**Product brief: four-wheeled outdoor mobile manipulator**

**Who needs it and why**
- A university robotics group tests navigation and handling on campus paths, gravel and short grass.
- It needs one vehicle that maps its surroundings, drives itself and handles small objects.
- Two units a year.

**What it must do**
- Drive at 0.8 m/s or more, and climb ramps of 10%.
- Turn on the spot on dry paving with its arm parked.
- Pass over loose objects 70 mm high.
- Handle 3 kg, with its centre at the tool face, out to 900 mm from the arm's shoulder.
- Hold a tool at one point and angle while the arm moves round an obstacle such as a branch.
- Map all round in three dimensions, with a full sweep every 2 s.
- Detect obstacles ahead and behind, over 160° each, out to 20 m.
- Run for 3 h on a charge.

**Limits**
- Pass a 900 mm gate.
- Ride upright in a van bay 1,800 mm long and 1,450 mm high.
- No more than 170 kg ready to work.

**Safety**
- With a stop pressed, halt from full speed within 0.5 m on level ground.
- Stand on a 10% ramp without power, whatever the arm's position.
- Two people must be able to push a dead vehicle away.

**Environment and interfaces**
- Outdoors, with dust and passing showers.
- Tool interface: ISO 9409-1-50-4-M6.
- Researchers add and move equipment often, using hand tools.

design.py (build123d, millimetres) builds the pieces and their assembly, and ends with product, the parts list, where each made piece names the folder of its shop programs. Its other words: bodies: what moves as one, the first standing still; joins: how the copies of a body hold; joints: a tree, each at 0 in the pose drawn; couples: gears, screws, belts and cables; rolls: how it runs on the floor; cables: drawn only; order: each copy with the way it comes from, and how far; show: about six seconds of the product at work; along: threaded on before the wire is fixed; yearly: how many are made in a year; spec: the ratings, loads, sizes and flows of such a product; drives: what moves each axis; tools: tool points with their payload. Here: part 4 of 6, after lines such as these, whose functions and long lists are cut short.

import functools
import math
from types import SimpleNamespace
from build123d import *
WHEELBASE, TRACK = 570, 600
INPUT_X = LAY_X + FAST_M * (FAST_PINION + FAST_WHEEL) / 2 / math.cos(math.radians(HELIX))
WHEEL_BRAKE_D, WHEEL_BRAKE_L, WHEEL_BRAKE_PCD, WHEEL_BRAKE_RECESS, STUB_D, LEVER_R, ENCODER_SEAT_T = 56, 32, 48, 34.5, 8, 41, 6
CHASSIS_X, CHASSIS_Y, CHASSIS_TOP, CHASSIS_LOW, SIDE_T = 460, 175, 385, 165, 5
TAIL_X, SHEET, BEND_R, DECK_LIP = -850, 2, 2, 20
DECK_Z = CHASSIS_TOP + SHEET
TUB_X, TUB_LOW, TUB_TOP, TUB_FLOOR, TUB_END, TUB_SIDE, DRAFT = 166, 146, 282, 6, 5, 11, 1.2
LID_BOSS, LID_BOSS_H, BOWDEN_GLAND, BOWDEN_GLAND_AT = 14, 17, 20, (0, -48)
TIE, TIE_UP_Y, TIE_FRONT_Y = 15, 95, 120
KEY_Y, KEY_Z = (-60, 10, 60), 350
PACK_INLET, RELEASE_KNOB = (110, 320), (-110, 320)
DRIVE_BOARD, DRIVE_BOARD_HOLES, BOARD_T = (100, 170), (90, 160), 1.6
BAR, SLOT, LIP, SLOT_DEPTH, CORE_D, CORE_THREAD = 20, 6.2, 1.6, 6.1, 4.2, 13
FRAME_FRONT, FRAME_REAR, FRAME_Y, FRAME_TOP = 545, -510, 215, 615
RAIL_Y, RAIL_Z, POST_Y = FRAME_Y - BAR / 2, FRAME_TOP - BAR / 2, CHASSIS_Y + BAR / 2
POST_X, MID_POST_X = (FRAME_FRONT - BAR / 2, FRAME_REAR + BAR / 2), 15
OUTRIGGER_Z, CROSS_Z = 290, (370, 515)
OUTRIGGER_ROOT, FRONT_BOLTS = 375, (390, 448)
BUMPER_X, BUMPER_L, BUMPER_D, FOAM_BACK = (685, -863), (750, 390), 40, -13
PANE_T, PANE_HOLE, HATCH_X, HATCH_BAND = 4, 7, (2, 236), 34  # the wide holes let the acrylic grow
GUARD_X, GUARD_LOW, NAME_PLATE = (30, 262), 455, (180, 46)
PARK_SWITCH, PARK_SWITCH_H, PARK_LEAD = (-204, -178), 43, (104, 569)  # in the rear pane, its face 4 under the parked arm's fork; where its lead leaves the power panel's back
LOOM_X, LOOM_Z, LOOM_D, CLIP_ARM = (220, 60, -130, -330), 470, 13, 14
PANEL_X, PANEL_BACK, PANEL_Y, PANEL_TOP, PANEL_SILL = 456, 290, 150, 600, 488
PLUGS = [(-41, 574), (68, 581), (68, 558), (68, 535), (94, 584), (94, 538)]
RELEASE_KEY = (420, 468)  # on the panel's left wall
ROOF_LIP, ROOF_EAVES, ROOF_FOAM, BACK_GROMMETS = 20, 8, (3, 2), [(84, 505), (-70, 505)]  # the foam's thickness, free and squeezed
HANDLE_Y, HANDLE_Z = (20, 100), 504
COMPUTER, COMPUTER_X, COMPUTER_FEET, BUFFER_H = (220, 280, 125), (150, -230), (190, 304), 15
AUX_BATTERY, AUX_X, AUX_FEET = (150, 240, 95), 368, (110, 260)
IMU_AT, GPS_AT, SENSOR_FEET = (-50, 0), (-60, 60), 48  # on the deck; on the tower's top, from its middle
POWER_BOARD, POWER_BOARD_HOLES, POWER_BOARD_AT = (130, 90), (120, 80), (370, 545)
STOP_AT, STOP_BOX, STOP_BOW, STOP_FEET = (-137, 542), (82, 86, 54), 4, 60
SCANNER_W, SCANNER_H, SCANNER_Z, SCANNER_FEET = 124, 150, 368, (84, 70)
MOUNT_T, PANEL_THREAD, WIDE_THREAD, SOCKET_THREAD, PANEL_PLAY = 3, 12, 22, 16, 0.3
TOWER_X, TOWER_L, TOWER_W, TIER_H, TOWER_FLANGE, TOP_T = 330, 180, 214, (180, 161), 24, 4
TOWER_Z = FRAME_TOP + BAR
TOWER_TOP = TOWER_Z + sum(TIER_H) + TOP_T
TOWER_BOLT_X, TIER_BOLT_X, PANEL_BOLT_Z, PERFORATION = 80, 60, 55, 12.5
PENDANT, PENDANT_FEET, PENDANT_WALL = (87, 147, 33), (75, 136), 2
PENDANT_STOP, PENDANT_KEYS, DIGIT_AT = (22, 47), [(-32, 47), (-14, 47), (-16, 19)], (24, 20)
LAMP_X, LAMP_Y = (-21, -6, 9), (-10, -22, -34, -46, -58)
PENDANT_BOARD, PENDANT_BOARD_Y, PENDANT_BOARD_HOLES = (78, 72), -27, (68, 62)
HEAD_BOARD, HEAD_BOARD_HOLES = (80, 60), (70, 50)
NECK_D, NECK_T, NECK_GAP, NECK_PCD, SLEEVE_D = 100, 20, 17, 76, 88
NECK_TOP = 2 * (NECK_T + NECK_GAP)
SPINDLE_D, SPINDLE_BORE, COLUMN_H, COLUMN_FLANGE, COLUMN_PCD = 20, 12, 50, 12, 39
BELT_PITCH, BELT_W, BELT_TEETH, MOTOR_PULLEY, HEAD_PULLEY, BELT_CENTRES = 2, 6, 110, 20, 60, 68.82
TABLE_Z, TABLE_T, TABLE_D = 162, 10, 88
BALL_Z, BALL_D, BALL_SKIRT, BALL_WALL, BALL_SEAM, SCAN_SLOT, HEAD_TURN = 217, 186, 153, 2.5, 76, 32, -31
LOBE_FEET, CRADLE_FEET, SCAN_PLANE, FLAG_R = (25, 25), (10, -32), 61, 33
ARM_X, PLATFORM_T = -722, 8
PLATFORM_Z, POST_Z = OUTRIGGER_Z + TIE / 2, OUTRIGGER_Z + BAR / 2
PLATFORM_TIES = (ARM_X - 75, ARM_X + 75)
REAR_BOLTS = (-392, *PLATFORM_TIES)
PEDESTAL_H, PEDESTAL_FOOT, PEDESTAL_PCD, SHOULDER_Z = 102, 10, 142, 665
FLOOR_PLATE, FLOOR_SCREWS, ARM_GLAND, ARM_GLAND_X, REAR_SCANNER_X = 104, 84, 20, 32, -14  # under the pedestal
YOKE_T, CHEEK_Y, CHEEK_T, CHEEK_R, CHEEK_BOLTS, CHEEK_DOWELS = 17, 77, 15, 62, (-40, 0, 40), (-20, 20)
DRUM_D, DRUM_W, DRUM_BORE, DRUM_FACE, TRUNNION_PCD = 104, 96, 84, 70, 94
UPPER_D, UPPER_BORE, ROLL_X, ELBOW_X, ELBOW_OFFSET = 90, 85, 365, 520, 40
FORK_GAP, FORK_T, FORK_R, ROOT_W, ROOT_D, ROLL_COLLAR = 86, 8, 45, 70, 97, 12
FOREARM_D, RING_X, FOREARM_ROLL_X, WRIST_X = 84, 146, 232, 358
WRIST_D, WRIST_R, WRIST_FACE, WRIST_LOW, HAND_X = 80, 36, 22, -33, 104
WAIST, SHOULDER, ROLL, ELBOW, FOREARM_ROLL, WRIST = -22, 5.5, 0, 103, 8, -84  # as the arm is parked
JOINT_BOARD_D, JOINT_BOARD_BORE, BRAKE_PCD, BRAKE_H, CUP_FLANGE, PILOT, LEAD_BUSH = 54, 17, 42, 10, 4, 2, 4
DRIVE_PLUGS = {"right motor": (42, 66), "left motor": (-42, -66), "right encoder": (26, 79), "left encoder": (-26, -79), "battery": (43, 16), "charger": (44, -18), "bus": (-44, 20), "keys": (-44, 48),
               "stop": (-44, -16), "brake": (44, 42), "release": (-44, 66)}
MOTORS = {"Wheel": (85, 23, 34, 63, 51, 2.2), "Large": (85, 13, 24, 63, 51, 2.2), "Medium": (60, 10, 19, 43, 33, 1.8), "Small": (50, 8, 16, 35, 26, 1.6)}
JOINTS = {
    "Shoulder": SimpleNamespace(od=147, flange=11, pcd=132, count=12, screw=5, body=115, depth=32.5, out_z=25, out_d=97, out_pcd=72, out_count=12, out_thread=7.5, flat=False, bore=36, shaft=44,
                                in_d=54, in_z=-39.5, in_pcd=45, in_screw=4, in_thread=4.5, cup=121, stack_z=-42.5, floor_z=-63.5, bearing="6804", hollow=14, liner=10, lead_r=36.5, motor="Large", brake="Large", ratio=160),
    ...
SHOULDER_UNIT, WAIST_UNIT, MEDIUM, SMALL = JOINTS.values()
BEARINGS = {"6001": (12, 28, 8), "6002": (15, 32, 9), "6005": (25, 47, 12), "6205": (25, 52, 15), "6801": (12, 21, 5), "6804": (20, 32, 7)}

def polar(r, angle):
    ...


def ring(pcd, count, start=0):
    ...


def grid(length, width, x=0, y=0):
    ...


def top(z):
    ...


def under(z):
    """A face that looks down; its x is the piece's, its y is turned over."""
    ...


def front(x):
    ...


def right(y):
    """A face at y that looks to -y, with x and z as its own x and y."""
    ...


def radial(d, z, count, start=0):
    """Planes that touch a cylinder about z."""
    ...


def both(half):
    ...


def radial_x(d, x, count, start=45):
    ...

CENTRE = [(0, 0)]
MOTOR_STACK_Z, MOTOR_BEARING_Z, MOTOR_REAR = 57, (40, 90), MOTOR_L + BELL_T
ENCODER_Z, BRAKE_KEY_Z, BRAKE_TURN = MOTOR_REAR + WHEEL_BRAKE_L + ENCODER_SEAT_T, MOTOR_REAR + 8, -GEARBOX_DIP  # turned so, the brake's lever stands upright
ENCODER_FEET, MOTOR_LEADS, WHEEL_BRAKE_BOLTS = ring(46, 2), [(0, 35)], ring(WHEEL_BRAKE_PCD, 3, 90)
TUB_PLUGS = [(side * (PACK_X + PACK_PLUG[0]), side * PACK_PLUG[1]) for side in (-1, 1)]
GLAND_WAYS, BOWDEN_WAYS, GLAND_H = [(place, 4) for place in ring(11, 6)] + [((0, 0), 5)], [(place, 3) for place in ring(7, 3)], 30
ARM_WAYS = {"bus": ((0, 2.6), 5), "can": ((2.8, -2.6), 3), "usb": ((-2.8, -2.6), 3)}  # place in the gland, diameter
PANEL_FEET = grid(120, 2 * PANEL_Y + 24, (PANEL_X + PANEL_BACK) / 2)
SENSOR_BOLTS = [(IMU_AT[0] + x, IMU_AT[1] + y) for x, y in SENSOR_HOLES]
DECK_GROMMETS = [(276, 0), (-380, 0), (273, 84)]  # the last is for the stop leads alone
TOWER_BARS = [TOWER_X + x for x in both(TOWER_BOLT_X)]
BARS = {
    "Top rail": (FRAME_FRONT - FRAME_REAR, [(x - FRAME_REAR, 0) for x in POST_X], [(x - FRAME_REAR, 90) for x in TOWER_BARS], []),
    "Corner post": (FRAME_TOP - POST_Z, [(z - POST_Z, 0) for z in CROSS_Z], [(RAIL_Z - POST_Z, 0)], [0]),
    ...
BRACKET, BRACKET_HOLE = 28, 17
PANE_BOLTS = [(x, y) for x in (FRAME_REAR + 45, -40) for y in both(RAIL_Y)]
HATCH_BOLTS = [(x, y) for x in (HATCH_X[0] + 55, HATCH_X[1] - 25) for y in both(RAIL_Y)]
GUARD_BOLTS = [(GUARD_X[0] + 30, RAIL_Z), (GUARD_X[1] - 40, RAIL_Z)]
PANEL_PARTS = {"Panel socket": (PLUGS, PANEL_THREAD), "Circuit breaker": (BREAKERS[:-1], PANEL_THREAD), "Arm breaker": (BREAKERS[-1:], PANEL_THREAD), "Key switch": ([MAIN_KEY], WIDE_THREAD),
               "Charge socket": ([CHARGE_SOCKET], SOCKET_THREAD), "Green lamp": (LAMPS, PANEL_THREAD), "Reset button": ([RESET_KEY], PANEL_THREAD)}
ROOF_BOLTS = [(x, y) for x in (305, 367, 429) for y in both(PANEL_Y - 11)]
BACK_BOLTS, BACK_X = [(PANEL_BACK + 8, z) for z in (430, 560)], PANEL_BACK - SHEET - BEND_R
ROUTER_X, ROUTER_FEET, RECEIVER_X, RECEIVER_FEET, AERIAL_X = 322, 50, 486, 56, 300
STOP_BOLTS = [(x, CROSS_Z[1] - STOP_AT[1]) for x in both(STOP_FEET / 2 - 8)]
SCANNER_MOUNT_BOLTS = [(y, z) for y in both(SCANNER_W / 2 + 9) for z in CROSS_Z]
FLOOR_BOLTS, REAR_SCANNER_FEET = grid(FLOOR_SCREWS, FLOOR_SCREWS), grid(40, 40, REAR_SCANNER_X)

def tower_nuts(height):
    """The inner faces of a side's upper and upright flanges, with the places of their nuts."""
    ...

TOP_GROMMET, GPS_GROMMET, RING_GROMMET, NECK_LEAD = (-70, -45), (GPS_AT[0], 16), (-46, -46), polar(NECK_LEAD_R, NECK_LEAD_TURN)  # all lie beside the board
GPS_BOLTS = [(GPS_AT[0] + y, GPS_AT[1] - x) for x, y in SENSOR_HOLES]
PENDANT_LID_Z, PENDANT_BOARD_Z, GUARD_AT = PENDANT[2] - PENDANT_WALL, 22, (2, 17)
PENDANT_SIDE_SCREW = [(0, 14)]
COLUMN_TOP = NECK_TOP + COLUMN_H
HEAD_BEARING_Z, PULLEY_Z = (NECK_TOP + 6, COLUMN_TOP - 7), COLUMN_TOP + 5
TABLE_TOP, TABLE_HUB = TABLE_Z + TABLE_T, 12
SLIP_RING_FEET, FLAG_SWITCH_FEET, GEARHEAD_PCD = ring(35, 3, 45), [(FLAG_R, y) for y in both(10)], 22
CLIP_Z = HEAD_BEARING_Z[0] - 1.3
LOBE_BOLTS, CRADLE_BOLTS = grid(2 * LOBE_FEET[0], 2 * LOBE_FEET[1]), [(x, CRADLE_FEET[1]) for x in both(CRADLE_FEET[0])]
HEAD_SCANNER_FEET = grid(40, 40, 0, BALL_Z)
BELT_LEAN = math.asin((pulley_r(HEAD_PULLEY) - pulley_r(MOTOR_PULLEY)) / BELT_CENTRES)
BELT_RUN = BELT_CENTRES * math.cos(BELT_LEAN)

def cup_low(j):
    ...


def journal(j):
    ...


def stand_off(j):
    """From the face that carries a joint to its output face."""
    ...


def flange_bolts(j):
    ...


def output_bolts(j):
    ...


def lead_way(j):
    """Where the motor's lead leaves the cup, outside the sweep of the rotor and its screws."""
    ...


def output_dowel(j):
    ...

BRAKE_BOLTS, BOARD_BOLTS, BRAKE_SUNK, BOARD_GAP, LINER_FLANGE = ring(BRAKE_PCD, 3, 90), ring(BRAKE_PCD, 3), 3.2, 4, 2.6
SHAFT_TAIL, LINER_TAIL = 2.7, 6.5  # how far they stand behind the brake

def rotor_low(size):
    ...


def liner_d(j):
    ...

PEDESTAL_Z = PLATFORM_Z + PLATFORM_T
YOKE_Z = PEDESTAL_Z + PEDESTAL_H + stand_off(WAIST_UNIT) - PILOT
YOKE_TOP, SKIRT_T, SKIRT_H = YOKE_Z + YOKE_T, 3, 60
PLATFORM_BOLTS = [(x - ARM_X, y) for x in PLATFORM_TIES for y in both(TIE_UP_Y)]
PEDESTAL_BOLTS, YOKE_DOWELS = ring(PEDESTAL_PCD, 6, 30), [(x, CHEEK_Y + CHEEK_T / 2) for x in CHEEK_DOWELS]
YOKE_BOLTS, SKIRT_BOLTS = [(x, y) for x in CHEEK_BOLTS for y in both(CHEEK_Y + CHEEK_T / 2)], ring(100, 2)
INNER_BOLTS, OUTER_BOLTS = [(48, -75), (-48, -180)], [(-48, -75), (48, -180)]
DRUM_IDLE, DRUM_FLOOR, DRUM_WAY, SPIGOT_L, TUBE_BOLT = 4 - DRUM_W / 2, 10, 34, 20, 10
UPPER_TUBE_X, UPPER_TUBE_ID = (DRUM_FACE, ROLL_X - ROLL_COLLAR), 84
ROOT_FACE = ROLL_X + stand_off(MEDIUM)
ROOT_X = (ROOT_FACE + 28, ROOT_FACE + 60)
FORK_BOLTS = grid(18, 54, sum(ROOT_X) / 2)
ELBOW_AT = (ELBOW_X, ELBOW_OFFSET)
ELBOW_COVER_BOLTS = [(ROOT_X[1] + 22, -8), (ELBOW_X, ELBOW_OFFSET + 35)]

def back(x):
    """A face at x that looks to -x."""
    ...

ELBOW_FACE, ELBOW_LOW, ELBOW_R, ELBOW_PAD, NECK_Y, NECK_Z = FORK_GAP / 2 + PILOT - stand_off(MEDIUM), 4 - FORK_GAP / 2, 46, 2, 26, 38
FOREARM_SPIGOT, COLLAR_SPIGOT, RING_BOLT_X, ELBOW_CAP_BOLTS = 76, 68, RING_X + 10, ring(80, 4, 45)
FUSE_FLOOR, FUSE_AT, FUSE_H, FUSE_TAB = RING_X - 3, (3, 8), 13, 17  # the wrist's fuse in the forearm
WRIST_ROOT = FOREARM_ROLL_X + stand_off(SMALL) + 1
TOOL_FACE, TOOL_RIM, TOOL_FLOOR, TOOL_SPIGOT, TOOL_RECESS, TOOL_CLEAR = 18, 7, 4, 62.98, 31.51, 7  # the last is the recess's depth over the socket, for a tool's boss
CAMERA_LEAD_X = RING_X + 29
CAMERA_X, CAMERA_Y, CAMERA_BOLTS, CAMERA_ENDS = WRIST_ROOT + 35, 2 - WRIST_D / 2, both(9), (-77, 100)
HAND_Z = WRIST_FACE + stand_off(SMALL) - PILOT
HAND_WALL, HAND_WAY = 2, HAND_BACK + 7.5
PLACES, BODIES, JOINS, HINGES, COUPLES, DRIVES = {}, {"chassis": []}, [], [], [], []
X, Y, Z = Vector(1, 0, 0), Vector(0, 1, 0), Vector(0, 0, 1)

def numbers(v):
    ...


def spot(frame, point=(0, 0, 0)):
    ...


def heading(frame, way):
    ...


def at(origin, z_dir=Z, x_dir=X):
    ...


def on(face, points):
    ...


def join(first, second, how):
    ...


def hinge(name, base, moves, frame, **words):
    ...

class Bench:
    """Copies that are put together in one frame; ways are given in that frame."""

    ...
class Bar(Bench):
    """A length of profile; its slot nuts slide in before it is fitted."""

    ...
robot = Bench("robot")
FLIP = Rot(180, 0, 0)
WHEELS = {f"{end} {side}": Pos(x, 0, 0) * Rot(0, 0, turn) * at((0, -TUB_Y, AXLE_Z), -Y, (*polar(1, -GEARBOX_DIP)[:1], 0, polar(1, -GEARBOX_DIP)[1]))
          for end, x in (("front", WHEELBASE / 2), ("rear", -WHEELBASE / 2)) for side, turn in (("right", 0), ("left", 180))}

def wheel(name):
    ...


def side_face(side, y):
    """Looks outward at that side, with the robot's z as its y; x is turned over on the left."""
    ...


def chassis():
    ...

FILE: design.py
def equipment():
    for x in COMPUTER_X:
        robot.put("Rubber buffer", on(top(DECK_Z), grid(*COMPUTER_FEET, x)), travel=12)
        robot.put("Computer", Pos(x, 0, DECK_Z + BUFFER_H), travel=20)
        robot.screw("Button screw M4x8", top(DECK_Z + BUFFER_H + 2), grid(*COMPUTER_FEET, x))
    robot.put("Inertial unit", Pos(*IMU_AT, DECK_Z), travel=20)
    robot.screw("Button screw M4x8", top(DECK_Z + 3), SENSOR_BOLTS)
    robot.put("Payload battery", Pos(AUX_X, 0, DECK_Z), travel=20)
    robot.screw("Button screw M4x8", top(DECK_Z + 4), grid(*AUX_FEET, AUX_X))
    panel, face = Bench("power panel"), Location(front(PANEL_X))
    board_seat = Location(right(PANEL_Y - SHEET)) * Pos(*POWER_BOARD_AT)
    sheet = panel.put("Power panel")
    panel.pressed("Clinch nut M4", [at((*p, PANEL_TOP - SHEET), -Z) for p in ROOF_BOLTS], sheet)
    for s in (-1, 1):
        panel.pressed("Clinch nut M4", [at((x, s * (PANEL_Y - SHEET), z), Y * -s) for x, z in BACK_BOLTS], sheet)
    panel.posts(sheet, SHEET, board_seat, POWER_BOARD_HOLES)
    for piece, (places, thread) in PANEL_PARTS.items():
        names = panel.put(piece, on(face, places), travel=15)
        panel.put(f"Panel nut M{thread}", on(face * Pos(0, 0, -SHEET - 3), places), -X, 12)
        if places is PLUGS:
            sockets = names
    JOINS.extend([plug, socket, "press"] for plug, socket in zip(panel.put("Plug", on(face, PLUGS), travel=12), sockets))  # a locking ring holds each plug
    panel.fitting("Release button", at((RELEASE_KEY[0], PANEL_Y, RELEASE_KEY[1]), Y), SHEET)
    panel.put("Handle", face * Pos(sum(HANDLE_Y) / 2, HANDLE_Z), travel=10)
    panel.screw("Button screw M4x8", back(PANEL_X - SHEET), [(y, -HANDLE_Z) for y in HANDLE_Y])
    panel.board("Power board", board_seat, POWER_BOARD_HOLES)
    wall = Bench("panel back")
    wall.put("Panel back")
    wall.put("Grommet 20", on(front(BACK_X), BACK_GROMMETS), travel=8)
    wall.pressed("Sealing bush 7", on(back(BACK_X), [(PARK_LEAD[0], -PARK_LEAD[1])]), "Panel back-1")
    panel.take(wall, -X, 30)
    for s in (-1, 1):
        panel.screw("Button screw M4x8", side_face(s, PANEL_Y + SHEET), [(-s * x, z) for x, z in BACK_BOLTS])
    robot.take(panel, Z, 120)
    robot.screw("Button screw M4x6", top(DECK_Z + SHEET), PANEL_FEET)
    robot.put("Roof gasket", Pos(0, 0, PANEL_TOP), travel=10)
    robot.put("Panel roof", Pos(0, 0, PANEL_TOP + ROOF_FOAM[1]), travel=10)
    robot.washered("Button screw M4x12", top(PANEL_TOP + ROOF_FOAM[1] + PANE_T), ROOF_BOLTS, "Sealing washer M4")


def bracket(corner, first, second, bars):
    """Each leg lies on one of the bars; the screws are left for frame()."""
    place = at(corner, first.cross(second), first)
    faces = [at(Vector(corner) + leg * BRACKET_HOLE, out, leg) for leg, out in ((first, second), (second, first))]
    for bar, face in zip(bars, faces):
        bar.nuts(face, CENTRE)
    return place, first + second, faces


# Where the screws of the clips stand that carry the cables along the left rail and down the rear post
CLIPS = [at((x, RAIL_Y, FRAME_TOP - BAR), -Z, Y) for x in LOOM_X] + [at((POST_X[1] + BAR / 2, POST_Y, LOOM_Z), X, Y)]


def frame():
    sides, ends, slot_floor = (-1, 1), (1, -1), CHASSIS_Y + BAR - SLOT_DEPTH
    rails = {s: Bar("Top rail", at((FRAME_REAR, s * RAIL_Y, RAIL_Z), X, Y * s)) for s in sides}
    posts = {(e, s): Bar("Corner post", at((x, s * POST_Y, POST_Z), Z, Y * s)) for e, x in zip(ends, POST_X) for s in sides}
    middles = {s: Bar("Middle post", at((MID_POST_X, s * RAIL_Y, DECK_Z + BAR))) for s in sides}
    cross = {(e, z): Bar("Short crossbar", at((x, -CHASSIS_Y, z), Y, Z)) for e, x, heights in zip(ends, POST_X, (CROSS_Z, (CROSS_Z[0], RAIL_Z))) for z in heights}
    brackets = [bracket((MID_POST_X - BAR / 2, s * RAIL_Y, FRAME_TOP - BAR), -X, -Z, (rails[s], middles[s])) for s in sides]
    brackets += [bracket((POST_X[0], s * CHASSIS_Y, CROSS_Z[1] - BAR / 2), Y * -s, -Z, (cross[1, CROSS_Z[1]], posts[1, s])) for s in sides]
    for s in sides:
        rails[s].nuts(top(FRAME_TOP), [p for p in PANE_BOLTS + HATCH_BOLTS if p[1] * s > 0] + [(x, s * RAIL_Y) for x in TOWER_BARS])
        posts[1, s].nuts(side_face(s, CHASSIS_Y + BAR), [(-s * POST_X[0], RAIL_Z)])
    for bar, clip in zip([rails[1]] * len(LOOM_X) + [posts[-1, 1]], CLIPS):
        bar.nuts(clip, CENTRE)
    outer, inner, nose = side_face(-1, FRAME_Y), side_face(1, BAR - FRAME_Y), Location(front(FRAME_FRONT))
    receiver, router, aerial, stop = outer * Pos(RECEIVER_X, RAIL_Z), inner * Pos(-ROUTER_X, RAIL_Z), outer * Pos(AERIAL_X, RAIL_Z), nose * Pos(*STOP_AT)
    guard_bolts = [(-x, z) for x, z in GUARD_BOLTS]
    for face, points in ((receiver, ring(RECEIVER_FEET, 2)), (router, ring(ROUTER_FEET, 2)), (aerial, CENTRE), (inner, guard_bolts)):
        rails[-1].nuts(face, points)
    cross[1, CROSS_Z[1]].nuts(stop, STOP_BOLTS)
    for z in CROSS_Z:
        cross[1, z].nuts(nose, [p for p in SCANNER_MOUNT_BOLTS if p[1] == z])

    robot.put("Tie bar", [at((x, 0, OUTRIGGER_Z), -Y) for x in PLATFORM_TIES], Z, 30)
    for e, x, end, bolts in zip(ends, POST_X, ("Front", "Rear"), (FRONT_BOLTS, REAR_BOLTS)):
        for s, side in zip(sides, ("right", "left")):
            robot.put(f"{end} {side} outrigger", at((e * OUTRIGGER_ROOT, s * POST_Y, OUTRIGGER_Z), X * e, Y * s), Y * s, 20)
            robot.screw("Cap screw M5x20", side_face(s, slot_floor), [(-s * b, OUTRIGGER_Z) for b in bolts if b not in PLATFORM_TIES], travel=27)
            if e < 0:
                robot.screw("Cap screw M5x30", side_face(s, slot_floor), [(-s * b, OUTRIGGER_Z) for b in PLATFORM_TIES], travel=37)
            robot.take(posts[e, s], Z, 20)
            robot.screw("Cap screw M5x25", under(OUTRIGGER_Z - BAR / 2 + SLOT_DEPTH), [(x, -s * POST_Y)], travel=32)
    for (e, z), bar in cross.items():
        robot.take(bar, X * e, 30)
        for s in sides * (z != RAIL_Z):
            robot.screw("Cap screw M5x25", side_face(s, slot_floor), [(-s * bar.place.position.X, z)], travel=32)
    beam = Bar("Long crossbar", at((MID_POST_X, -FRAME_Y, DECK_Z + BAR / 2), Y, -Z))
    robot.take(beam, Z, 20)
    robot.screw("Cap screw M5x25", top(DECK_Z + BAR - SLOT_DEPTH), [(MID_POST_X, y) for y in both(TIE_UP_Y)], travel=32)
    for s in sides:
        robot.take(middles[s], Z, 20)
        robot.screw("Cap screw M5x25", under(DECK_Z + SLOT_DEPTH), [(MID_POST_X, -s * RAIL_Y)], travel=32)
        robot.take(rails[s], Y * s, 30)
        for piece, x in zip(("Cap screw M5x20", "Cap screw M5x45"), POST_X):
            robot.screw(piece, side_face(s, FRAME_Y - SLOT_DEPTH), [(-s * x, RAIL_Z)], travel=52)
        rails[s].cap(robot, 0, 1)
        posts[1, s].cap(robot, 1)
    beam.cap(robot, 0, 1)
    for place, way, faces in brackets:
        robot.put("Corner bracket", place, way.normalized(), 15)
        for face in faces:
            robot.screw("Button screw M5x8", face * Pos(0, 0, 3))
    for clip in CLIPS:
        robot.put("Cable clip", clip * Pos(-CLIP_ARM, 0, 0), travel=10)
        robot.washered("Button screw M5x8", clip * Pos(0, 0, 1.6), CENTRE, "Washer M5")
    robot.put("Router", router, travel=10)
    robot.screw("Button screw M5x8", router * Pos(0, 0, MOUNT_T), ring(ROUTER_FEET, 2))
    guard = robot.put("Side guard", Location(right(BAR + PANE_T - FRAME_Y)), Y, 10)
    robot.washered("Button screw M5x10", inner * Pos(0, 0, PANE_T), guard_bolts)
    join(robot.put("Name plate", Location(right(BAR - FRAME_Y)) * Pos(sum(GUARD_X) / 2 - 8, RAIL_Z - 62), travel=10), guard, "glue")
    robot.put("Stop receiver", receiver, travel=10)
    robot.screw("Button screw M5x8", receiver * Pos(0, 0, MOUNT_T), ring(RECEIVER_FEET, 2))
    robot.put("Aerial bracket", aerial, travel=10)
    robot.screw("Button screw M5x8", aerial * Pos(0, 0, MOUNT_T))
    robot.put("Router aerial", aerial * at((16, 0, 16), X, -Z), travel=8)
    robot.put("Panel nut M12", aerial * at((13 - MOUNT_T, 0, 16), X, -Z), -X, 4)
    robot.put("Stop box base", stop, travel=10)
    robot.screw("Button screw M5x8", stop * Pos(0, 0, MOUNT_T), STOP_BOLTS)
    robot.step([robot.copy("Stop box lid", stop), robot.copy("Stop box head", stop)], X, 30)
    front_scanner()
    for e, x, end in zip(ends, BUMPER_X, ("Front", "Rear")):
        length = BARS[f"{end} bumper bar"][0]
        place = at((x, -e * length / 2, OUTRIGGER_Z), Y * e, X * e)
        bar = robot.put(f"{end} bumper bar", place, X * e, 20)
        robot.screw("Cap screw M5x25", place * Location(front(BAR / 2 - SLOT_DEPTH)), [(0, length / 2 + y) for y in both(POST_Y)], travel=32)
        join(robot.put(f"{end} bumper foam", place, X * e, 35), bar, "glue")
        for cap in (place * Pos(0, 0, length), place * FLIP) * (e > 0):
            robot.put("Bumper cap", cap, travel=10)
            robot.screw("Button screw M5x16", cap * Pos(0, 0, 6))
    for x in TOWER_BARS:
        bar = Bar("Long crossbar", at((x, -FRAME_Y, FRAME_TOP + BAR / 2), Y, Z))
        bar.nuts(top(TOWER_Z), [(x, y) for y in both(TIE_UP_Y)])
        robot.take(bar, Z, 20)
        robot.screw("Cap screw M5x20", top(TOWER_Z - SLOT_DEPTH), [(x, y) for y in both(RAIL_Y)], travel=27)
        bar.cap(robot, 0, 1)


def front_scanner():
    unit = Bench("front scanner", Pos(FRAME_FRONT, 0, 0))
    unit.put("Front scanner plate", Location(front(0)))
    unit.step([unit.copy(piece, Pos(MOUNT_T, 0, SCANNER_Z)) for piece in ("Horizontal scanner", "Scanner window")], X, 10)
    unit.screw("Button screw M5x10", back(0), grid(*SCANNER_FEET, 0, -SCANNER_Z - SCANNER_H / 2))
    robot.take(unit, X, 12)
    robot.screw("Button screw M5x8", front(FRAME_FRONT + MOUNT_T), SCANNER_MOUNT_BOLTS)


FLOOR_AT = Pos(ARM_X, 0, PLATFORM_Z - MOUNT_T) * FLIP


def rear_scanner():
    unit = Bench("rear scanner", FLOOR_AT)
    unit.put("Rear scanner plate", Pos(0, 0, -MOUNT_T))
    unit.fitting("Arm gland", Pos(ARM_GLAND_X, 0, 0), MOUNT_T, ARM_GLAND)
    unit.put("Rear scanner", Pos(REAR_SCANNER_X, 0, 0), travel=10)
    unit.screw("Button screw M3x8", under(-MOUNT_T), REAR_SCANNER_FEET)
    robot.take(unit, -Z, 20)
    robot.screw("Button screw M4x10", FLOOR_AT, FLOOR_BOLTS)


def panes():
    rear = Bench("rear pane", Pos(0, 0, FRAME_TOP))
    rear.put("Rear pane")
    rear.fitting("Park switch", Pos(*PARK_SWITCH, PANE_T), PANE_T)
    robot.take(rear, Z, 20)
    robot.washered("Button screw M5x10", top(FRAME_TOP + PANE_T), PANE_BOLTS)
    robot.put("Hatch pane", Pos(0, 0, FRAME_TOP), travel=30)
    robot.put("Hatch frame", Pos(0, 0, FRAME_TOP + PANE_T), travel=30)
    robot.washered("Button screw M5x12", top(FRAME_TOP + PANE_T + SHEET), HATCH_BOLTS)


UPPER_TIER_Z = TOWER_Z + TIER_H[0] + TIER_H[1] / 2
PENDANT_AT, HEAD_AT = at((TOWER_X, -TOWER_W / 2, UPPER_TIER_Z), -Y), Pos(TOWER_X, 0, TOWER_TOP)
SPIRAL_AT = PENDANT_AT * at((GUARD_AT[0], PENDANT[1] / 2, GUARD_AT[1]), Y)


def pendant():
    box, lid = Bench("pendant", PENDANT_AT), Bench("pendant lid", PENDANT_AT * Pos(0, 0, PENDANT_LID_Z))
    box.put("Pendant case")
    box.fitting("Spiral guard", PENDANT_AT.inverse() * SPIRAL_AT, PENDANT_WALL)
    box.put("Pendant board", Pos(0, PENDANT_BOARD_Y, PENDANT_BOARD_Z), travel=15)
    box.screw("Tapping screw 2.9x9.5", top(PENDANT_BOARD_Z + BOARD_T), grid(*PENDANT_BOARD_HOLES, 0, PENDANT_BOARD_Y))
    plate, face = lid.put("Pendant lid"), Pos(0, 0, PENDANT_WALL)
    for place, piece in zip(PENDANT_KEYS, ("Green key", "Amber key", "White key")):
        lid.fitting(piece, face * Pos(*place), PENDANT_WALL)
    lid.put("Legend plate", face * Pos(*PENDANT_STOP), travel=10)
    lid.fitting("Pendant stop button", face * Pos(*PENDANT_STOP, 1), PENDANT_WALL + 1, 16)
    join(lid.put("Digit display", face * Pos(*DIGIT_AT), travel=10), plate, "glue")
    for x, colour in zip(LAMP_X, ("Green", "Yellow", "Red")):
        JOINS.extend([pipe, plate, "glue"] for pipe in lid.put(f"{colour} light pipe", on(face, [(x, y) for y in LAMP_Y]), travel=10))
    box.take(lid, Z, 15)
    box.screw("Tapping screw 2.9x9.5", top(PENDANT[2]), grid(*PENDANT_FEET))
    box.screw("Tapping screw 2.9x9.5", front(PENDANT[0] / 2), PENDANT_SIDE_SCREW)
    return box


def head():
    base, drive, ball = Bench("head", HEAD_AT), Bench("head drive", HEAD_AT), Bench("ball", HEAD_AT * Rot(0, 0, HEAD_TURN), "head")
    column = drive.put("Bearing column")
    rings = [drive.bearing("6804", Pos(0, 0, HEAD_BEARING_Z[0]), Z, column, "head", 50)]
    drive.put("Bearing spacer", travel=45)
    rings.append(drive.bearing("6804", Pos(0, 0, HEAD_BEARING_Z[1]), Z, column, "head"))
    spindle = drive.put("Spindle", travel=55, body="head")
    JOINS.extend([ring_, spindle, "press"] for ring_ in rings)
    drive.put("Circlip 20", Pos(0, 0, CLIP_Z + 0.05), -Z, 10, "head")
    drive.put("Motor plate", Pos(0, 0, COLUMN_TOP), travel=65)
    plate_top, motor_at = COLUMN_TOP + MOUNT_T, Pos(-BELT_CENTRES, 0, COLUMN_TOP)
    drive.screw("Button screw M3x8", top(plate_top), ring(COLUMN_PCD, 4, 45))
    motor = drive.step([drive.copy("Head gear motor", motor_at), drive.copy("Head gear motor shaft", motor_at, "head pinion")], -Z, 25)
    drive.screw("Button screw M3x8", motor_at * Pos(0, 0, MOUNT_T), ring(GEARHEAD_PCD, 2, 90))
    drive.put("Zero switch", Pos(FLAG_R, 0, plate_top), travel=10)
    drive.screw("Button screw M3x6", top(plate_top + 3), FLAG_SWITCH_FEET)
    tangent = 270 - math.degrees(BELT_LEAN)  # the pulleys' grooves lie under the belt's teeth
    turns = (tangent + 180 / HEAD_PULLEY, tangent - (BELT_PITCH / 2 - BELT_RUN) % BELT_PITCH / BELT_PITCH * 360 / MOTOR_PULLEY)
    pulleys = []
    for piece, x, turn, bore, body in (("Head pulley", 0, turns[0], SPINDLE_D, "head"), ("Motor pulley", -BELT_CENTRES, turns[1], 6, "head pinion")):
        place = Pos(x, 0, PULLEY_Z) * Rot(0, 0, turn)
        pulleys.append(drive.put(piece, place, travel=60, body=body))
        drive.screw("Set screw M3x5", place * Location(front(bore / 2 + 5)), [(0, 3.5)], body)
    belt = drive.put("Timing belt", Pos(0, 0, PULLEY_Z + 8.5) * Rot(0, 0, 180), in_place="wound")  # it is laid over the pulleys with the motor slid in
    drive.put("Neck sleeve", travel=115)
    for face in radial(SLEEVE_D, NECK_TOP + COLUMN_FLANGE / 2, 2, 135):
        drive.screw("Button screw M3x8", face)

    table = ball.put("Turntable")
    join(ball.put("Dowel 3x24", Pos(-FLAG_R, 0, TABLE_TOP - 24), -Z, 12), table, "press")
    ball.put("Scanner cradle", travel=20)
    ball.screw("Button screw M4x10", top(TABLE_TOP + MOUNT_T), CRADLE_BOLTS)
    ball.put("Head scanner", at((0, -SCAN_PLANE, BALL_Z), Y), Z, 60)
    ball.screw("Button screw M3x8", right(-SCAN_PLANE - MOUNT_T), HEAD_SCANNER_FEET)
    for side, turn in (("left", Location()), ("right", Rot(0, 0, 180))):
        half = Bench(f"{side} lobe", ball.frame * turn, "head")
        lobe = half.put("Ball lobe")
        half.pressed("Insert M3", on(under(TABLE_TOP), [(x, -LOBE_FEET[1]) for x in both(LOBE_FEET[0])]), lobe)  # melted in
        ball.take(half, heading(turn, Y), 60)
    ball.screw("Cap screw M3x14", under(TABLE_Z), LOBE_BOLTS)

    upper = Bench("upper neck disc", HEAD_AT * Pos(0, 0, NECK_TOP - NECK_T))
    upper.put("Neck disc")
    _, rotor = upper.step([upper.copy("Slip ring"), upper.copy("Slip ring rotor", body="head")], -Z, 35)
    upper.screw("Cap screw M3x8", under(-3), [(x, -y) for x, y in SLIP_RING_FEET])
    join(rotor, spindle, "glue")
    roof = base.put("Tower top", Pos(0, 0, -TOP_T))
    base.posts(roof, TOP_T, Location(under(-TOP_T)), HEAD_BOARD_HOLES)
    base.pressed("Clinch nut M4", [at((*p, -TOP_T), -Z) for p in GPS_BOLTS], roof)
    base.put("Sealing grommet 3", on(top(-TOP_T), [TOP_GROMMET, GPS_GROMMET]), travel=10)
    base.put("Sealing grommet 4", Pos(*RING_GROMMET, -TOP_T), travel=10)
    base.pressed("Sealing bush 7", [Pos(*NECK_LEAD)], roof)
    base.put("Satellite receiver", Pos(*GPS_AT) * Rot(0, 0, -90), travel=20)
    base.screw("Button screw M4x10", top(3), GPS_BOLTS)
    base.put("Neck spacer", on(top(0), ring(NECK_PCD, 4)), travel=10)
    base.put("Neck disc", Pos(0, 0, NECK_GAP), travel=10)
    base.put("Neck spacer", on(top(NECK_GAP + NECK_T), ring(NECK_PCD, 4)), travel=10)
    base.take(upper, Z, 25)
    base.take(drive, Z, 35)
    base.screw("Cap screw M5x90", under(-TOP_T), ring(NECK_PCD, 4))
    base.board("Head controller board", Location(under(-TOP_T)), HEAD_BOARD_HOLES)
    base.take(ball, Z, 30)
    for face in radial(17 + 12, TABLE_TOP + TABLE_HUB / 2, 2, HEAD_TURN):
        base.screw("Set screw M4x6", face, body="head")
    hinge("head spin", "chassis", "head", HEAD_AT * Pos(0, 0, BALL_Z))
    hinge("head pinion", "chassis", "head pinion", HEAD_AT * motor_at)
    COUPLES.append({"follows": "head pinion", "drive": "head spin", "between": pulleys[::-1], "belt": belt})
    DRIVES.append({"joint": "head spin", "by": motor, "rated": 0.57, "peak": 1.1, "speed": 264, "brake": False})  # 0.2 N m x 3 x 0.95
    return base


def tier_sides(piece, height, z):
    for s, side in ((-1, "right"), (1, "left")):
        bench = Bench(f"{side} {piece.lower()}", at((TOWER_X, s * TOWER_W / 2, z), Y * -s, X * s))
        sheet = bench.put(piece)
        for face, points in tower_nuts(height):
            bench.pressed("Clinch nut M4", on(face, points), sheet)
        robot.take(bench, Z, 20)


def tower():
    tier_sides("Lower tier side", TIER_H[0], TOWER_Z + TIER_H[0] / 2)
    feet = grid(2 * TOWER_BOLT_X, 2 * TIE_UP_Y, TOWER_X)
    for s in (-1, 1):
        robot.screw("Button screw M5x8", top(TOWER_Z + SHEET), [p for p in feet if p[1] * s > 0], then=[Y * (-40 * s), Z * 190])
    join(robot.put("Tower badge", at((TOWER_X + 6, -TOWER_W / 2, TOWER_Z + 99), -Y), travel=10), "Lower tier side-1", "glue")
    tier_sides("Upper tier side", TIER_H[1], UPPER_TIER_Z)
    tier_bolts = grid(2 * TIER_BOLT_X, 2 * TIE_UP_Y, TOWER_X)
    for s in (-1, 1):
        robot.screw("Button screw M4x6", top(TOWER_Z + TIER_H[0] + SHEET), [p for p in tier_bolts if p[1] * s > 0], then=[Y * (-40 * s), Z * 180])
    robot.take(pendant(), -Y, 20)
    robot.screw("Tapping screw 2.9x9.5", PENDANT_AT * Location(under(-SHEET)), grid(*PENDANT_FEET), travel=60, then=[X * 160])
    robot.take(head(), Z, 30)
    robot.screw("Button screw M4x8", top(TOWER_TOP), tier_bolts)
    for e in (1, -1):
        for piece, z in (("Lower tower panel", TOWER_Z + TIER_H[0] / 2), ("Upper tower panel", UPPER_TIER_Z)):
            face = at((TOWER_X + e * TOWER_L / 2, 0, z), X * e, Y * e)
            robot.put(piece, face, travel=10)
            robot.screw("Button screw M4x6", face * Pos(0, 0, SHEET), grid(2 * TIE_UP_Y, 2 * PANEL_BOLT_Z))


YOKE_AT = Pos(ARM_X, 0, 0) * Rot(0, 0, WAIST)
CHEEK_AT = {s: YOKE_AT * at((0, s * CHEEK_Y, SHOULDER_Z), Y * -s, X * s) for s in (1, -1)}
UPPER_AT = YOKE_AT * Pos(0, 0, SHOULDER_Z) * Rot(0, -SHOULDER, 0)
FORK_AT = UPPER_AT * Rot(ROLL, 0, 0)
FOREARM_AT = FORK_AT * Pos(*ELBOW_AT) * Rot(0, 0, ELBOW)
WRIST_AT = FOREARM_AT * Rot(FOREARM_ROLL, 0, 0)
HAND_AT = WRIST_AT * Pos(WRIST_X, 0, 0) * Rot(0, 0, WRIST)
TOOL_AT = HAND_AT * Location(front(HAND_X + stand_off(SMALL)))
# name: size, the face that carries it, its parked angle, the links that it joins, its whole range, degrees a second
ARM_JOINTS = {
    "waist": ("Waist", Pos(ARM_X, 0, PEDESTAL_Z + PEDESTAL_H), WAIST, "chassis", "yoke", (-150, 150), 60),
    "shoulder": ("Shoulder", CHEEK_AT[1], SHOULDER, "yoke", "upper arm", (90 - 113, 90 + 113), 45),
    "upper arm roll": ("Medium", UPPER_AT * Location(front(ROLL_X)), ROLL, "upper arm", "fork", (-157, 157), 75),
    "elbow": ("Medium", FORK_AT * Pos(*ELBOW_AT, ELBOW_FACE) * Rot(0, 0, ELBOW), -ELBOW, "forearm", "fork", (-150, 50), 75),
    "forearm roll": ("Small", FOREARM_AT * Location(front(FOREARM_ROLL_X)), FOREARM_ROLL, "forearm", "wrist", (-170, 170), 150),
    "wrist pitch": ("Small", WRIST_AT * Pos(WRIST_X, 0, WRIST_FACE), WRIST, "wrist", "hand", (-90, 90), 150),
    "tool roll": ("Small", HAND_AT * Location(front(HAND_X)), 0, "hand", "tool", (-170, 170), 150),
}
# Screws of the flange and of the rotor's shaft; lasting and peak N m, the lesser of the reducer's limit and the motor's torque x ratio x 0.6
JOINT_DATA = {"Shoulder": ("M5x25", "M4x22", 134, 205), "Waist": ("M4x20", "M3x25", 67, 126), "Medium": ("M3x16", "M3x20", 34, 64), "Small": ("M3x16", "M2.5x20", 7.7, 19)}


def joint_seat(name):
    return ARM_JOINTS[name][1] * Pos(0, 0, CUP_FLANGE)


def with_liner(piece, place, name, body, floor):
    """A link that carries the liner of a stock unit and the dowel that clocks it. Where the cables leave its floor it has a gland under the open sky, and else a bush."""
    bench, seat, size = Bench(f"{piece.lower()} with liner", body=body), joint_seat(name), ARM_JOINTS[name][0]
    j, link = JOINTS[size], bench.put(piece, place)
    join(bench.put(f"{size} cable liner", seat, -heading(seat, Z), 10), link, "glue")
    bench.pressed("Dowel 5x10", on(seat * Rot(0, 0, ARM_JOINTS[name][2]) * Pos(0, 0, j.out_z - 5), output_dowel(j)), link, -heading(seat, Z))
    mouth = seat * Pos(0, 0, j.out_z + floor)
    if name == "waist":
        bench.put("Yoke gland", mouth * Rot(0, 0, WAIST), travel=12)
    else:
        bench.pressed("Cable bush 16", [mouth], link)
    return bench


def output_ring(bench, name):
    """The magnet on a liner's tail, which stands in the board's bore."""
    size, driven = ARM_JOINTS[name][0], ARM_JOINTS[name][4]
    j, liner = JOINTS[size], f"{size} cable liner"
    place = bench.frame.inverse() * joint_seat(name) * Pos(0, 0, cup_low(j) - BRAKE_H - LINER_TAIL)
    join(bench.put(f"Output ring {liner_d(j)}", place, -heading(place, Z), 10, driven), f"{liner}-{len(PLACES[liner])}", "glue")


def arm_joint(link, name):
    """Builds a joint's cartridge and screws it into its link."""
    size, _, angle, fixed, driven, (low, high), speed = ARM_JOINTS[name]
    j, spin, seat = JOINTS[size], f"{name} rotor", joint_seat(name)
    flange_screw, rotor_screw, rated, peak = JOINT_DATA[size]
    core, cartridge, bore = Bench(f"{name} reducer", seat, fixed), Bench(f"{name} cartridge", seat, fixed), journal(j)
    _, output, wave = core.step([core.copy(f"{size} reducer housing"), core.copy(f"{size} reducer output", Rot(0, 0, angle), driven), core.copy(f"{size} reducer input", body=spin)], Z, 0)
    shaft = core.put(f"{size} rotor shaft", way=-Z, travel=10, body=spin)
    stack, rear = Pos(0, 0, j.stack_z - MOTORS[j.motor][1]), cup_low(j) - BRAKE_H
    join(core.put(f"Liner bush {liner_d(j)}", Pos(0, 0, rear - SHAFT_TAIL), -Z, 10, spin), shaft, "press")
    rotor = core.put(f"{j.motor} motor rotor", stack, -Z, 50, spin)
    join(rotor, shaft, "glue")
    core.screw(f"Cap screw {rotor_screw}", under(rotor_low(size)), ring(j.in_pcd, 3), spin)
    cup = cartridge.put(f"{size} motor cup")
    join(cartridge.bearing(j.bearing, Pos(0, 0, cup_low(j) + 1), Z, cup, spin, 75), shaft, "press")
    cartridge.pressed("Lead sleeve", [Pos(*lead_way(j), j.floor_z - 8)], cup, Z, 75)
    stator, _ = cartridge.step([cartridge.copy(f"{j.motor} motor {part}", stack) for part in ("stator", "windings")], Z, 65)
    join(stator, cup, "glue")
    cartridge.take(core, Z, 90)
    cartridge.step([cartridge.copy(f"{j.brake} brake", Pos(0, 0, cup_low(j))), cartridge.copy(f"{j.brake} brake disc", Pos(0, 0, cup_low(j)), spin)], -Z, 15)
    cartridge.screw("Cap screw M3x12", under(rear + BRAKE_SUNK), [(x, -y) for x, y in BRAKE_BOLTS])
    join(cartridge.put(f"Encoder ring {bore}", Pos(0, 0, rear - 1.8), -Z, 5, spin), shaft, "glue")
    if j.flat:
        join(cartridge.put(f"{size} cable liner", travel=110, body=driven), output, "glue")
        output_ring(cartridge, name)
    cartridge.put("Board spacer", on(under(rear), BOARD_BOLTS), travel=5)
    cartridge.put("Joint driver board", Location(under(rear - BOARD_GAP)), travel=5)
    cartridge.screw("Cap screw M3x10", under(rear - BOARD_GAP - BOARD_T), BOARD_BOLTS)
    local = link.frame.inverse() * seat
    link.take(cartridge, heading(local, Z), 25 - cup_low(j))
    link.screw(f"Cap screw {flange_screw}", local * Pos(0, 0, j.flange), flange_bolts(j), fixed)
    if name == "elbow":  # its case rides in the forearm
        hinge(name, driven, fixed, seat, range=[angle - high, angle - low])
    else:
        hinge(name, fixed, driven, seat, range=[low - angle, high - angle])
    hinge(spin, fixed, spin, seat)
    COUPLES.append({"follows": spin, "drive": name, "ratio": j.ratio if name == "elbow" else -j.ratio, "between": [wave, output], "unit": True})
    DRIVES.append({"joint": name, "by": [stator, rotor], "rated": rated, "peak": peak, "speed": speed, "brake": True})


def radial_screws(bench, piece, d, x):
    for face in radial_x(d, x, 4):
        bench.screw(piece, face)


def wrist():
    hand, body = Bench("hand", HAND_AT, "hand"), Bench("wrist", WRIST_AT, "wrist")
    bracket_ = hand.put("Hand bracket")
    hand.pressed("Cable bush 7", [Pos(HAND_WAY, 0, HAND_Z + FORK_T)], bracket_)
    hand.pressed("Cable bush 10", [Pos(0, 0, HAND_Z + FORK_T)], bracket_)
    arm_joint(hand, "tool roll")
    tool = HAND_AT.inverse() * TOOL_AT
    flange = hand.put("Tool flange", tool, travel=20, body="tool")
    hand.screw("Cap screw M3x10", tool * Pos(0, 0, TOOL_FLOOR), output_bolts(SMALL), "tool")
    join(hand.put("Tool socket", tool, travel=20, body="tool"), flange, "glue")
    face = tool * Pos(0, 0, TOOL_FACE)
    join(hand.put("Tool cap", face, travel=15, body="tool"), flange, "press")
    body.put("Wrist body")
    arm_joint(body, "wrist pitch")
    cap = Location(under(WRIST_LOW)) * Pos(WRIST_X, 0)
    body.put("Wrist cap", cap, travel=10)
    body.screw("Cap screw M2.5x6", cap * Pos(0, 0, 2), ring(SMALL.pcd, 2, 45))
    body.take(hand, Z, 15)
    body.screw("Cap screw M3x12", WRIST_AT.inverse() * HAND_AT * Pos(0, 0, HAND_Z + FORK_T), output_bolts(SMALL), "hand")
    return body


def forearm():
    link, tube = Bench("forearm", FOREARM_AT, "forearm"), Bench("forearm tube", FOREARM_AT, "forearm")
    link.put("Elbow housing")
    arm_joint(link, "elbow")
    cap = link.put("Elbow cap", Pos(0, 0, ELBOW_LOW), -Z, 10)
    link.pressed("Cable bush 14", [Location(under(ELBOW_LOW - 11))], cap, travel=13)
    link.screw("Countersunk screw M3x8", under(ELBOW_LOW - 3), ELBOW_CAP_BOLTS)
    fuse = Location(front(FUSE_FLOOR)) * Pos(*FUSE_AT)
    link.put("Wrist fuse", fuse, travel=30)
    link.screw("Cap screw M3x8", fuse * Pos(0, 0, 2), [(FUSE_TAB, 0)], travel=30)
    shell = tube.put("Forearm tube", Location(Plane.YZ))
    tube.put("Black ring", Location(Plane.YZ), -X, 25)
    tube.pressed("Cable bush 7", [at((CAMERA_LEAD_X, -FOREARM_D / 2, 0), -Y)], shell)
    arm_joint(tube, "forearm roll")
    collar = Rot(FOREARM_ROLL, 0, 0) * Location(front(WRIST_ROOT - 1))
    mount = tube.put("Wrist collar", collar, travel=20, body="wrist")
    join(tube.put("Cable bush 10", collar * Pos(0, 0, 6), travel=20, body="wrist"), mount, "press")
    tube.screw("Cap screw M3x12", collar * Pos(0, 0, 6), output_bolts(SMALL), "wrist")
    link.take(tube, X, 25)
    radial_screws(link, "Cap screw M4x16", 104 - 10, RING_BOLT_X)
    link.take(wrist(), X, 25)
    for face in radial_x(WRIST_D, WRIST_ROOT + 11, 4, 45 + FOREARM_ROLL):
        link.screw("Button screw M3x12", face, body="wrist")
    camera = Rot(FOREARM_ROLL, 0, 0) * at((CAMERA_X, CAMERA_Y, 0), -Y)
    link.put("Depth camera", camera, travel=10, body="wrist")
    link.screw("Cap screw M3x8", camera * Pos(0, 0, 4), [(x, 0) for x in CAMERA_BOLTS], "wrist")
    return link


def cheek(side):
    bench = Bench(f"{'driven' if side > 0 else 'idle'} cheek", CHEEK_AT[side], "yoke")
    plate = bench.put("Driven cheek" if side > 0 else "Idle cheek")
    inner = arm_joint(bench, "shoulder") if side > 0 else bench.bearing("6005", Pos(0, 0, -BEARINGS["6005"][2]), Z, plate, "upper arm")
    bench.put("Inner cheek cover", travel=55)
    bench.screw("Cap screw M4x10", top(3), INNER_BOLTS)
    return bench, inner

def arm():
    base = Bench("arm base")
    base.put("Pedestal", Pos(ARM_X, 0, PEDESTAL_Z))
    arm_joint(base, "waist")
    base.take(with_liner("Yoke plate", YOKE_AT * Pos(0, 0, YOKE_Z), "waist", "yoke", YOKE_T - PILOT), Z, 115)
    base.screw("Cap screw M4x16", YOKE_AT * Pos(0, 0, YOKE_TOP - 4.2), output_bolts(WAIST_UNIT), "yoke")
    output_ring(base, "waist")
    JOINS.extend([pin, "Yoke plate-1", "press"] for pin in base.put("Dowel 6x16", on(YOKE_AT * Pos(0, 0, YOKE_TOP - 8), YOKE_DOWELS), travel=10, body="yoke"))
    base.put("Turret skirt", YOKE_AT * Pos(0, 0, YOKE_TOP), travel=90, body="yoke")
    base.screw("Button screw M4x10", YOKE_AT * Pos(0, 0, YOKE_TOP + SKIRT_T), SKIRT_BOLTS, "yoke")
    shoulder = Bench("shoulder", UPPER_AT, "upper arm")
    shoulder.take(cheek(1)[0], Y, 0)
    shoulder.take(with_liner("Shoulder drum", UPPER_AT, "shoulder", "upper arm", DRUM_FLOOR), -Y, 120)
    shoulder.screw("Cap screw M5x16", right(DRUM_W / 2 - DRUM_FLOOR), output_bolts(SHOULDER_UNIT))
    output_ring(shoulder, "shoulder")
    trunnion = shoulder.put("Trunnion", Location(right(DRUM_IDLE)), travel=10)
    shoulder.screw("Button screw M4x12", right(DRUM_IDLE - 6), ring(TRUNNION_PCD, 4, 45))
    idle, ring_ = cheek(-1)
    shoulder.take(idle, -Y, 40)
    join(ring_, trunnion, "press")
    base.take(shoulder, Z, 20)
    base.screw("Cap screw M6x30", YOKE_AT * Location(under(YOKE_Z)), YOKE_BOLTS, "yoke", 140)
    robot.put("Arm platform", Pos(ARM_X, 0, PLATFORM_Z), travel=20)
    robot.screw("Cap screw M5x20", Pos(ARM_X, 0, PEDESTAL_Z), PLATFORM_BOLTS)
    robot.take(base, Z, 20)
    robot.screw("Cap screw M6x16", Pos(ARM_X, 0, 0) * Location(under(PLATFORM_Z)), PEDESTAL_BOLTS, travel=40)
    rear_scanner()
    for side in (1, -1):
        robot.put("Outer cheek cover", CHEEK_AT[side], -heading(CHEEK_AT[side], Z), 80, "yoke")
        robot.screw("Cap screw M4x10", CHEEK_AT[side] * Location(under(-CHEEK_T - 3)), [(x, -y) for x, y in OUTER_BOLTS], "yoke")
    upper = Bench("upper arm", UPPER_AT, "upper arm")
    sleeve = upper.put("Roll sleeve", Location(front(ROLL_X)))
    tube = upper.put("Upper arm tube", Location(front(DRUM_FACE)), -X, 25)
    JOINS.extend([tube, spigot, "glue"] for spigot in (sleeve, "Shoulder drum-1"))
    radial_screws(upper, "Button screw M4x8", UPPER_D, UPPER_TUBE_X[1] - TUBE_BOLT)
    join(upper.put("Red ring", Location(front(ROLL_X)), travel=20), sleeve, "glue")
    arm_joint(upper, "upper arm roll")
    fork = Bench("fork", FORK_AT, "fork")
    fork.take(upper, X, 0)
    root = fork.put("Fork root", way=X, travel=25)
    fork.pressed("Cable bush 16", [Location(front(ROOT_FACE + 6))], root, travel=62)
    fork.screw("Cap screw M3x12", front(ROOT_FACE + 6), output_bolts(MEDIUM))
    plate = fork.put("Lower fork plate", Pos(0, 0, -FORK_GAP / 2), -Z, 10)
    fork.screw("Cap screw M5x12", under(-FORK_GAP / 2 - 3), FORK_BOLTS)
    fork.pressed("Cable bush 12", [Pos(ROOT_X[1] + 14, 0, 0) * Location(under(-FORK_GAP / 2 - FORK_T))], plate)
    join(fork.bearing("6804", Pos(*ELBOW_AT, -FORK_GAP / 2 - 7), Z, plate, "forearm"), "Elbow cap-1", "press")
    fork.take(forearm(), Z, 15)
    fork.put("Upper fork plate", Pos(0, 0, FORK_GAP / 2), travel=10)
    fork.screw("Cap screw M5x12", top(FORK_GAP / 2 + 3), FORK_BOLTS)
    fork.screw("Cap screw M3x12", Pos(*ELBOW_AT, FORK_GAP / 2 + FORK_T), output_bolts(MEDIUM))
    cover = FORK_GAP / 2 + FORK_T
    fork.put("Elbow cover", Pos(0, 0, cover), travel=10)
    fork.screw("Button screw M4x12", top(cover + 6), ELBOW_COVER_BOLTS[:1])
    fork.put("Elbow buffer", Pos(*ELBOW_COVER_BOLTS[1], cover + 3), travel=12)
    robot.take(fork, heading(UPPER_AT, X), 25)
    for face in radial_x(UPPER_D, DRUM_FACE + TUBE_BOLT, 4):
        robot.screw("Button screw M4x8", UPPER_AT * Location(face), body="upper arm")


chassis()
equipment()
frame()
panes()
tower()
arm()
for corner in WHEELS:
    wheel(corner)


# ---------------------------------------------------------------- cables

CABLES, BLACK, GREY, RED_WIRE = [], "black rubber", "#8c9092 plastic", "#c8382c plastic"


def via(frame, point, way=None, body="chassis"):
    return body, spot(frame, point), None if way is None else heading(frame, way)


def cable(d, finish, *points):
    """A point is from via(), or (x, y, z) on the chassis with or without a heading; without one it heads between its neighbours."""
    points = [p if isinstance(p[0], str) else via(Location(), p[:3], *p[3:]) for p in points]
    legs = [(b[1] - a[1]).normalized() for a, b in zip(points, points[1:])]
    ways = [a + b for a, b in zip(legs[:1] + legs, legs + legs[-1:])]
    CABLES.append({"d": d, "finish": finish, "through": [[body, numbers(place), numbers((between if way is None else way).normalized())] for (body, place, way), between in zip(points, ways)]})


def plug(board, place, way, height=7, body="chassis"):
    """A cable leaves (1) or enters (-1) a plug that stands on a board."""
    return via(board, (*place, BOARD_T + height), Z * way, body)


def tie(frame, r, body="chassis", finish=BLACK):
    """A cable tie round the frame's z."""
    cable(2.5, finish, *[via(frame, (*polar(r, a), a / 140), (*polar(1, a + 90), 0), body) for a in range(0, 406, 45)])


def arm_gland(way):
    """Up through the gland under the pedestal."""
    return [via(FLOOR_AT * Pos(ARM_GLAND_X, 0, 0), (*ARM_WAYS[way][0], z), -Z) for z in (GLAND_H + 2, -10)]


def computer_socket(computer, end, k, way):
    return COMPUTER_X[computer] + end * (COMPUTER[0] / 2 - 8), 30 * k, DECK_Z + BUFFER_H + 45, X * (end * way)


def drive_cables(e):
    """One drive unit: each board has its own pack, one brake, and one winding set and encoder channel of either motor. Gives the stop lead's way in."""
    end, x, chassis_end = ("front", "rear")[e < 0], e * WHEELBASE / 2, Rot(0, 0, 90 - 90 * e)
    boards, ahead = PLACES["Drive controller board"][2 * (e < 0):][:2], Pos(x, 0, 0) * chassis_end
    passing = lambda frame, place, way: [via(frame, (*place, z), Z * way) for z in (TUB_TOP - 10, TUB_TOP + GLAND_H + 6)[::way]]
    gland = lambda k, way: passing(ahead, GLAND_WAYS[k][0], way)
    socket = lambda name, k, offset, way: plug(boards[k], (DRIVE_PLUGS[name][0], DRIVE_PLUGS[name][1] + offset), way)
    to_knob = lambda k: (*passing(ahead * Pos(*BOWDEN_GLAND_AT), BOWDEN_WAYS[k][0], 1), via(ahead, (32, -64 - 3 * k, 345)), via(ahead, (110, RELEASE_KNOB[0] + 6 - 3 * k, 326)),
                         via(chassis_end, (CHASSIS_X - 12, RELEASE_KNOB[0] + 3 - 3 * k, RELEASE_KNOB[1]), X))
    for k, board in enumerate(boards):
        own, z = Pos(x, 0, 0) * Rot(0, 0, 180 * k), board.position.Z
        cable(5, RED_WIRE, via(own, (*TUB_PLUGS[1], TUB_LOW + 14), Z), via(own, (86, 55, z + 24)), via(own, (58, 26, z + 34)), plug(board, DRIVE_PLUGS["battery"], -1, 11))
        for turn, side in enumerate(("right", "left")):
            motor, half, port = WHEELS[f"{end} {side}"] * Pos(INPUT_X, 0, 0) * FLIP, Pos(x, 0, 0) * Rot(0, 0, 180 * turn), ("right", "left")[turn != k]
            lead, brake = (MOTOR_LEADS[0][0] + 4.6 * k - 2.3, MOTOR_LEADS[0][1]), motor * Rot(0, 0, BRAKE_TURN)
            cable(4.2, "#e07a1e plastic", via(motor, (*lead, MOTOR_STACK_Z + 28.5), Z), via(motor, (*lead, MOTOR_REAR + 2), Z), via(half, (73, 18, 180)), via(half, (64, 44, z + 20)), via(half, (55, 60, z + 32)),
                  plug(board, DRIVE_PLUGS[f"{port} motor"], -1, 11))
            cable(3, GREY, via(brake, (6 * k - 3, -24, ENCODER_Z + 8), -Y), via(half, (98, 54 + 3 * k, 238)), via(half, (74, 72, 228 + 12 * k)), via(half, (46, 73, z + 28)), plug(board, DRIVE_PLUGS[f"{port} encoder"], -1))
            if turn == k:
                cable(2.5, RED_WIRE, via(brake, (-WHEEL_BRAKE_D / 2, 0, MOTOR_REAR + 18), -X), via(half, (64, 22, z + 26)), via(half, (52, 36, z + 26)), plug(board, DRIVE_PLUGS["brake"], -1))
                far = k == (e < 0)
                bow = [(82, 68, 248), (28, 30, 250), (8, -20, 251)] if far else [(-78, -66, 248), (-28, -54, 251)]
                cable(3, BLACK, via(brake, (0, -LEVER_R, MOTOR_REAR + 17), Z), via(brake, (0, -LEVER_R, ENCODER_Z), Z), *(via(ahead, p) for p in bow), *to_knob(2 - 2 * far))  # the Bowden cable of its hand release
        riser, y = DECK_GROMMETS[e < 0][0], e * (2.5 - 5 * k)
        cable(4, BLACK, socket("bus", k, 0, 1), via(own, (-54, -4, z + 28)), via(own, (-48, -22, 250)), *gland(2 + k, 1), (riser, y, CHASSIS_TOP - 8, Z), (riser, y, DECK_Z + 35, Z), computer_socket(e < 0, e, e * (0.1 - 0.2 * k), -1))
    cable(3, GREY, socket("release", 1, 0, 1), via(ahead, (22 * e, -54 if e > 0 else 20, 250)), *to_knob(1))
    cable(5, BLACK, socket("stop", 1, -4, 1), (x + 52, 20, 240), (x + 64, 16, 218, -Z), (x + 50, 6, 197), (x + 10, -8, 192, -X), socket("stop", 0, 0, -1))  # the stop lead goes on to the lower board
    cable(4, RED_WIRE, via(chassis_end, (CHASSIS_X - 12, *PACK_INLET), -X), via(ahead, (80, 60, 335)), via(ahead, (20, 4, 346)), *gland(5, -1), (x - 26, 0, 250), socket("charger", 1, 0, -1))
    cable(3, RED_WIRE, socket("charger", 1, 2, 1), (x - 52, -12, 236), (x - 56, -22, 214, -Z), (x - 44, -18, 196), (x + 20, -4, 194, X), socket("charger", 0, 0, -1))  # its second pair goes on to the lower board
    for k, (y, way) in enumerate(zip(KEY_Y, (4, 0, 1))):
        cable(4, GREY, via(chassis_end, (CHASSIS_X - 12, y, KEY_Z), -X), via(ahead, (45, y / 4, KEY_Z)), *gland(way, -1), socket("keys", 1, 5 * k - 5, -1))
    return *gland(6, -1), (x + 24, 8, 250), socket("stop", 1, 3, -1)


def out_of_panel(grommet, across, up):
    """Aft through the left (0) or right (1) grommet of the panel's back."""
    y, z = BACK_GROMMETS[grommet]
    return [(x, y + across, z + up, -X) for x in (BACK_X + 6, BACK_X - 2)]


def panel_back(place, way):
    return PANEL_X - 12, *place, X * -way


def left_loom(place, z):
    """From a plug on the panel round to the left, and back along that side."""
    y, height = place
    reach = 94 + (PLUGS[-1][0] - y) / 2
    return (PANEL_X + 54, y, height, X), (PANEL_X + reach - 22, y + 22, height + 3, Y), (PANEL_X + 55, PANEL_Y + 4, (height + z) / 2 + 4), (PANEL_X - 10, PANEL_Y + 13, z, -X), (PANEL_BACK, PANEL_Y + 13, z, -X)


def loom(strand, clips):
    """One of the four places in the left-hand clips, going aft; the bundle gives way to the middle post."""
    across, up = ((-2.6, 2), (2.6, 2), (2.2, -2.8), (-2.2, -2.8))[strand]
    points = [via(CLIPS[k], (across - CLIP_ARM, 0, LOOM_D / 2 + 2.3 + up), -Y) for k in range(clips)]
    return points[:2] + [via(CLIPS[1], (across - CLIP_ARM - 6, MID_POST_X - LOOM_X[1], LOOM_D / 2 + 4 + up), -Y)] + points[2:]
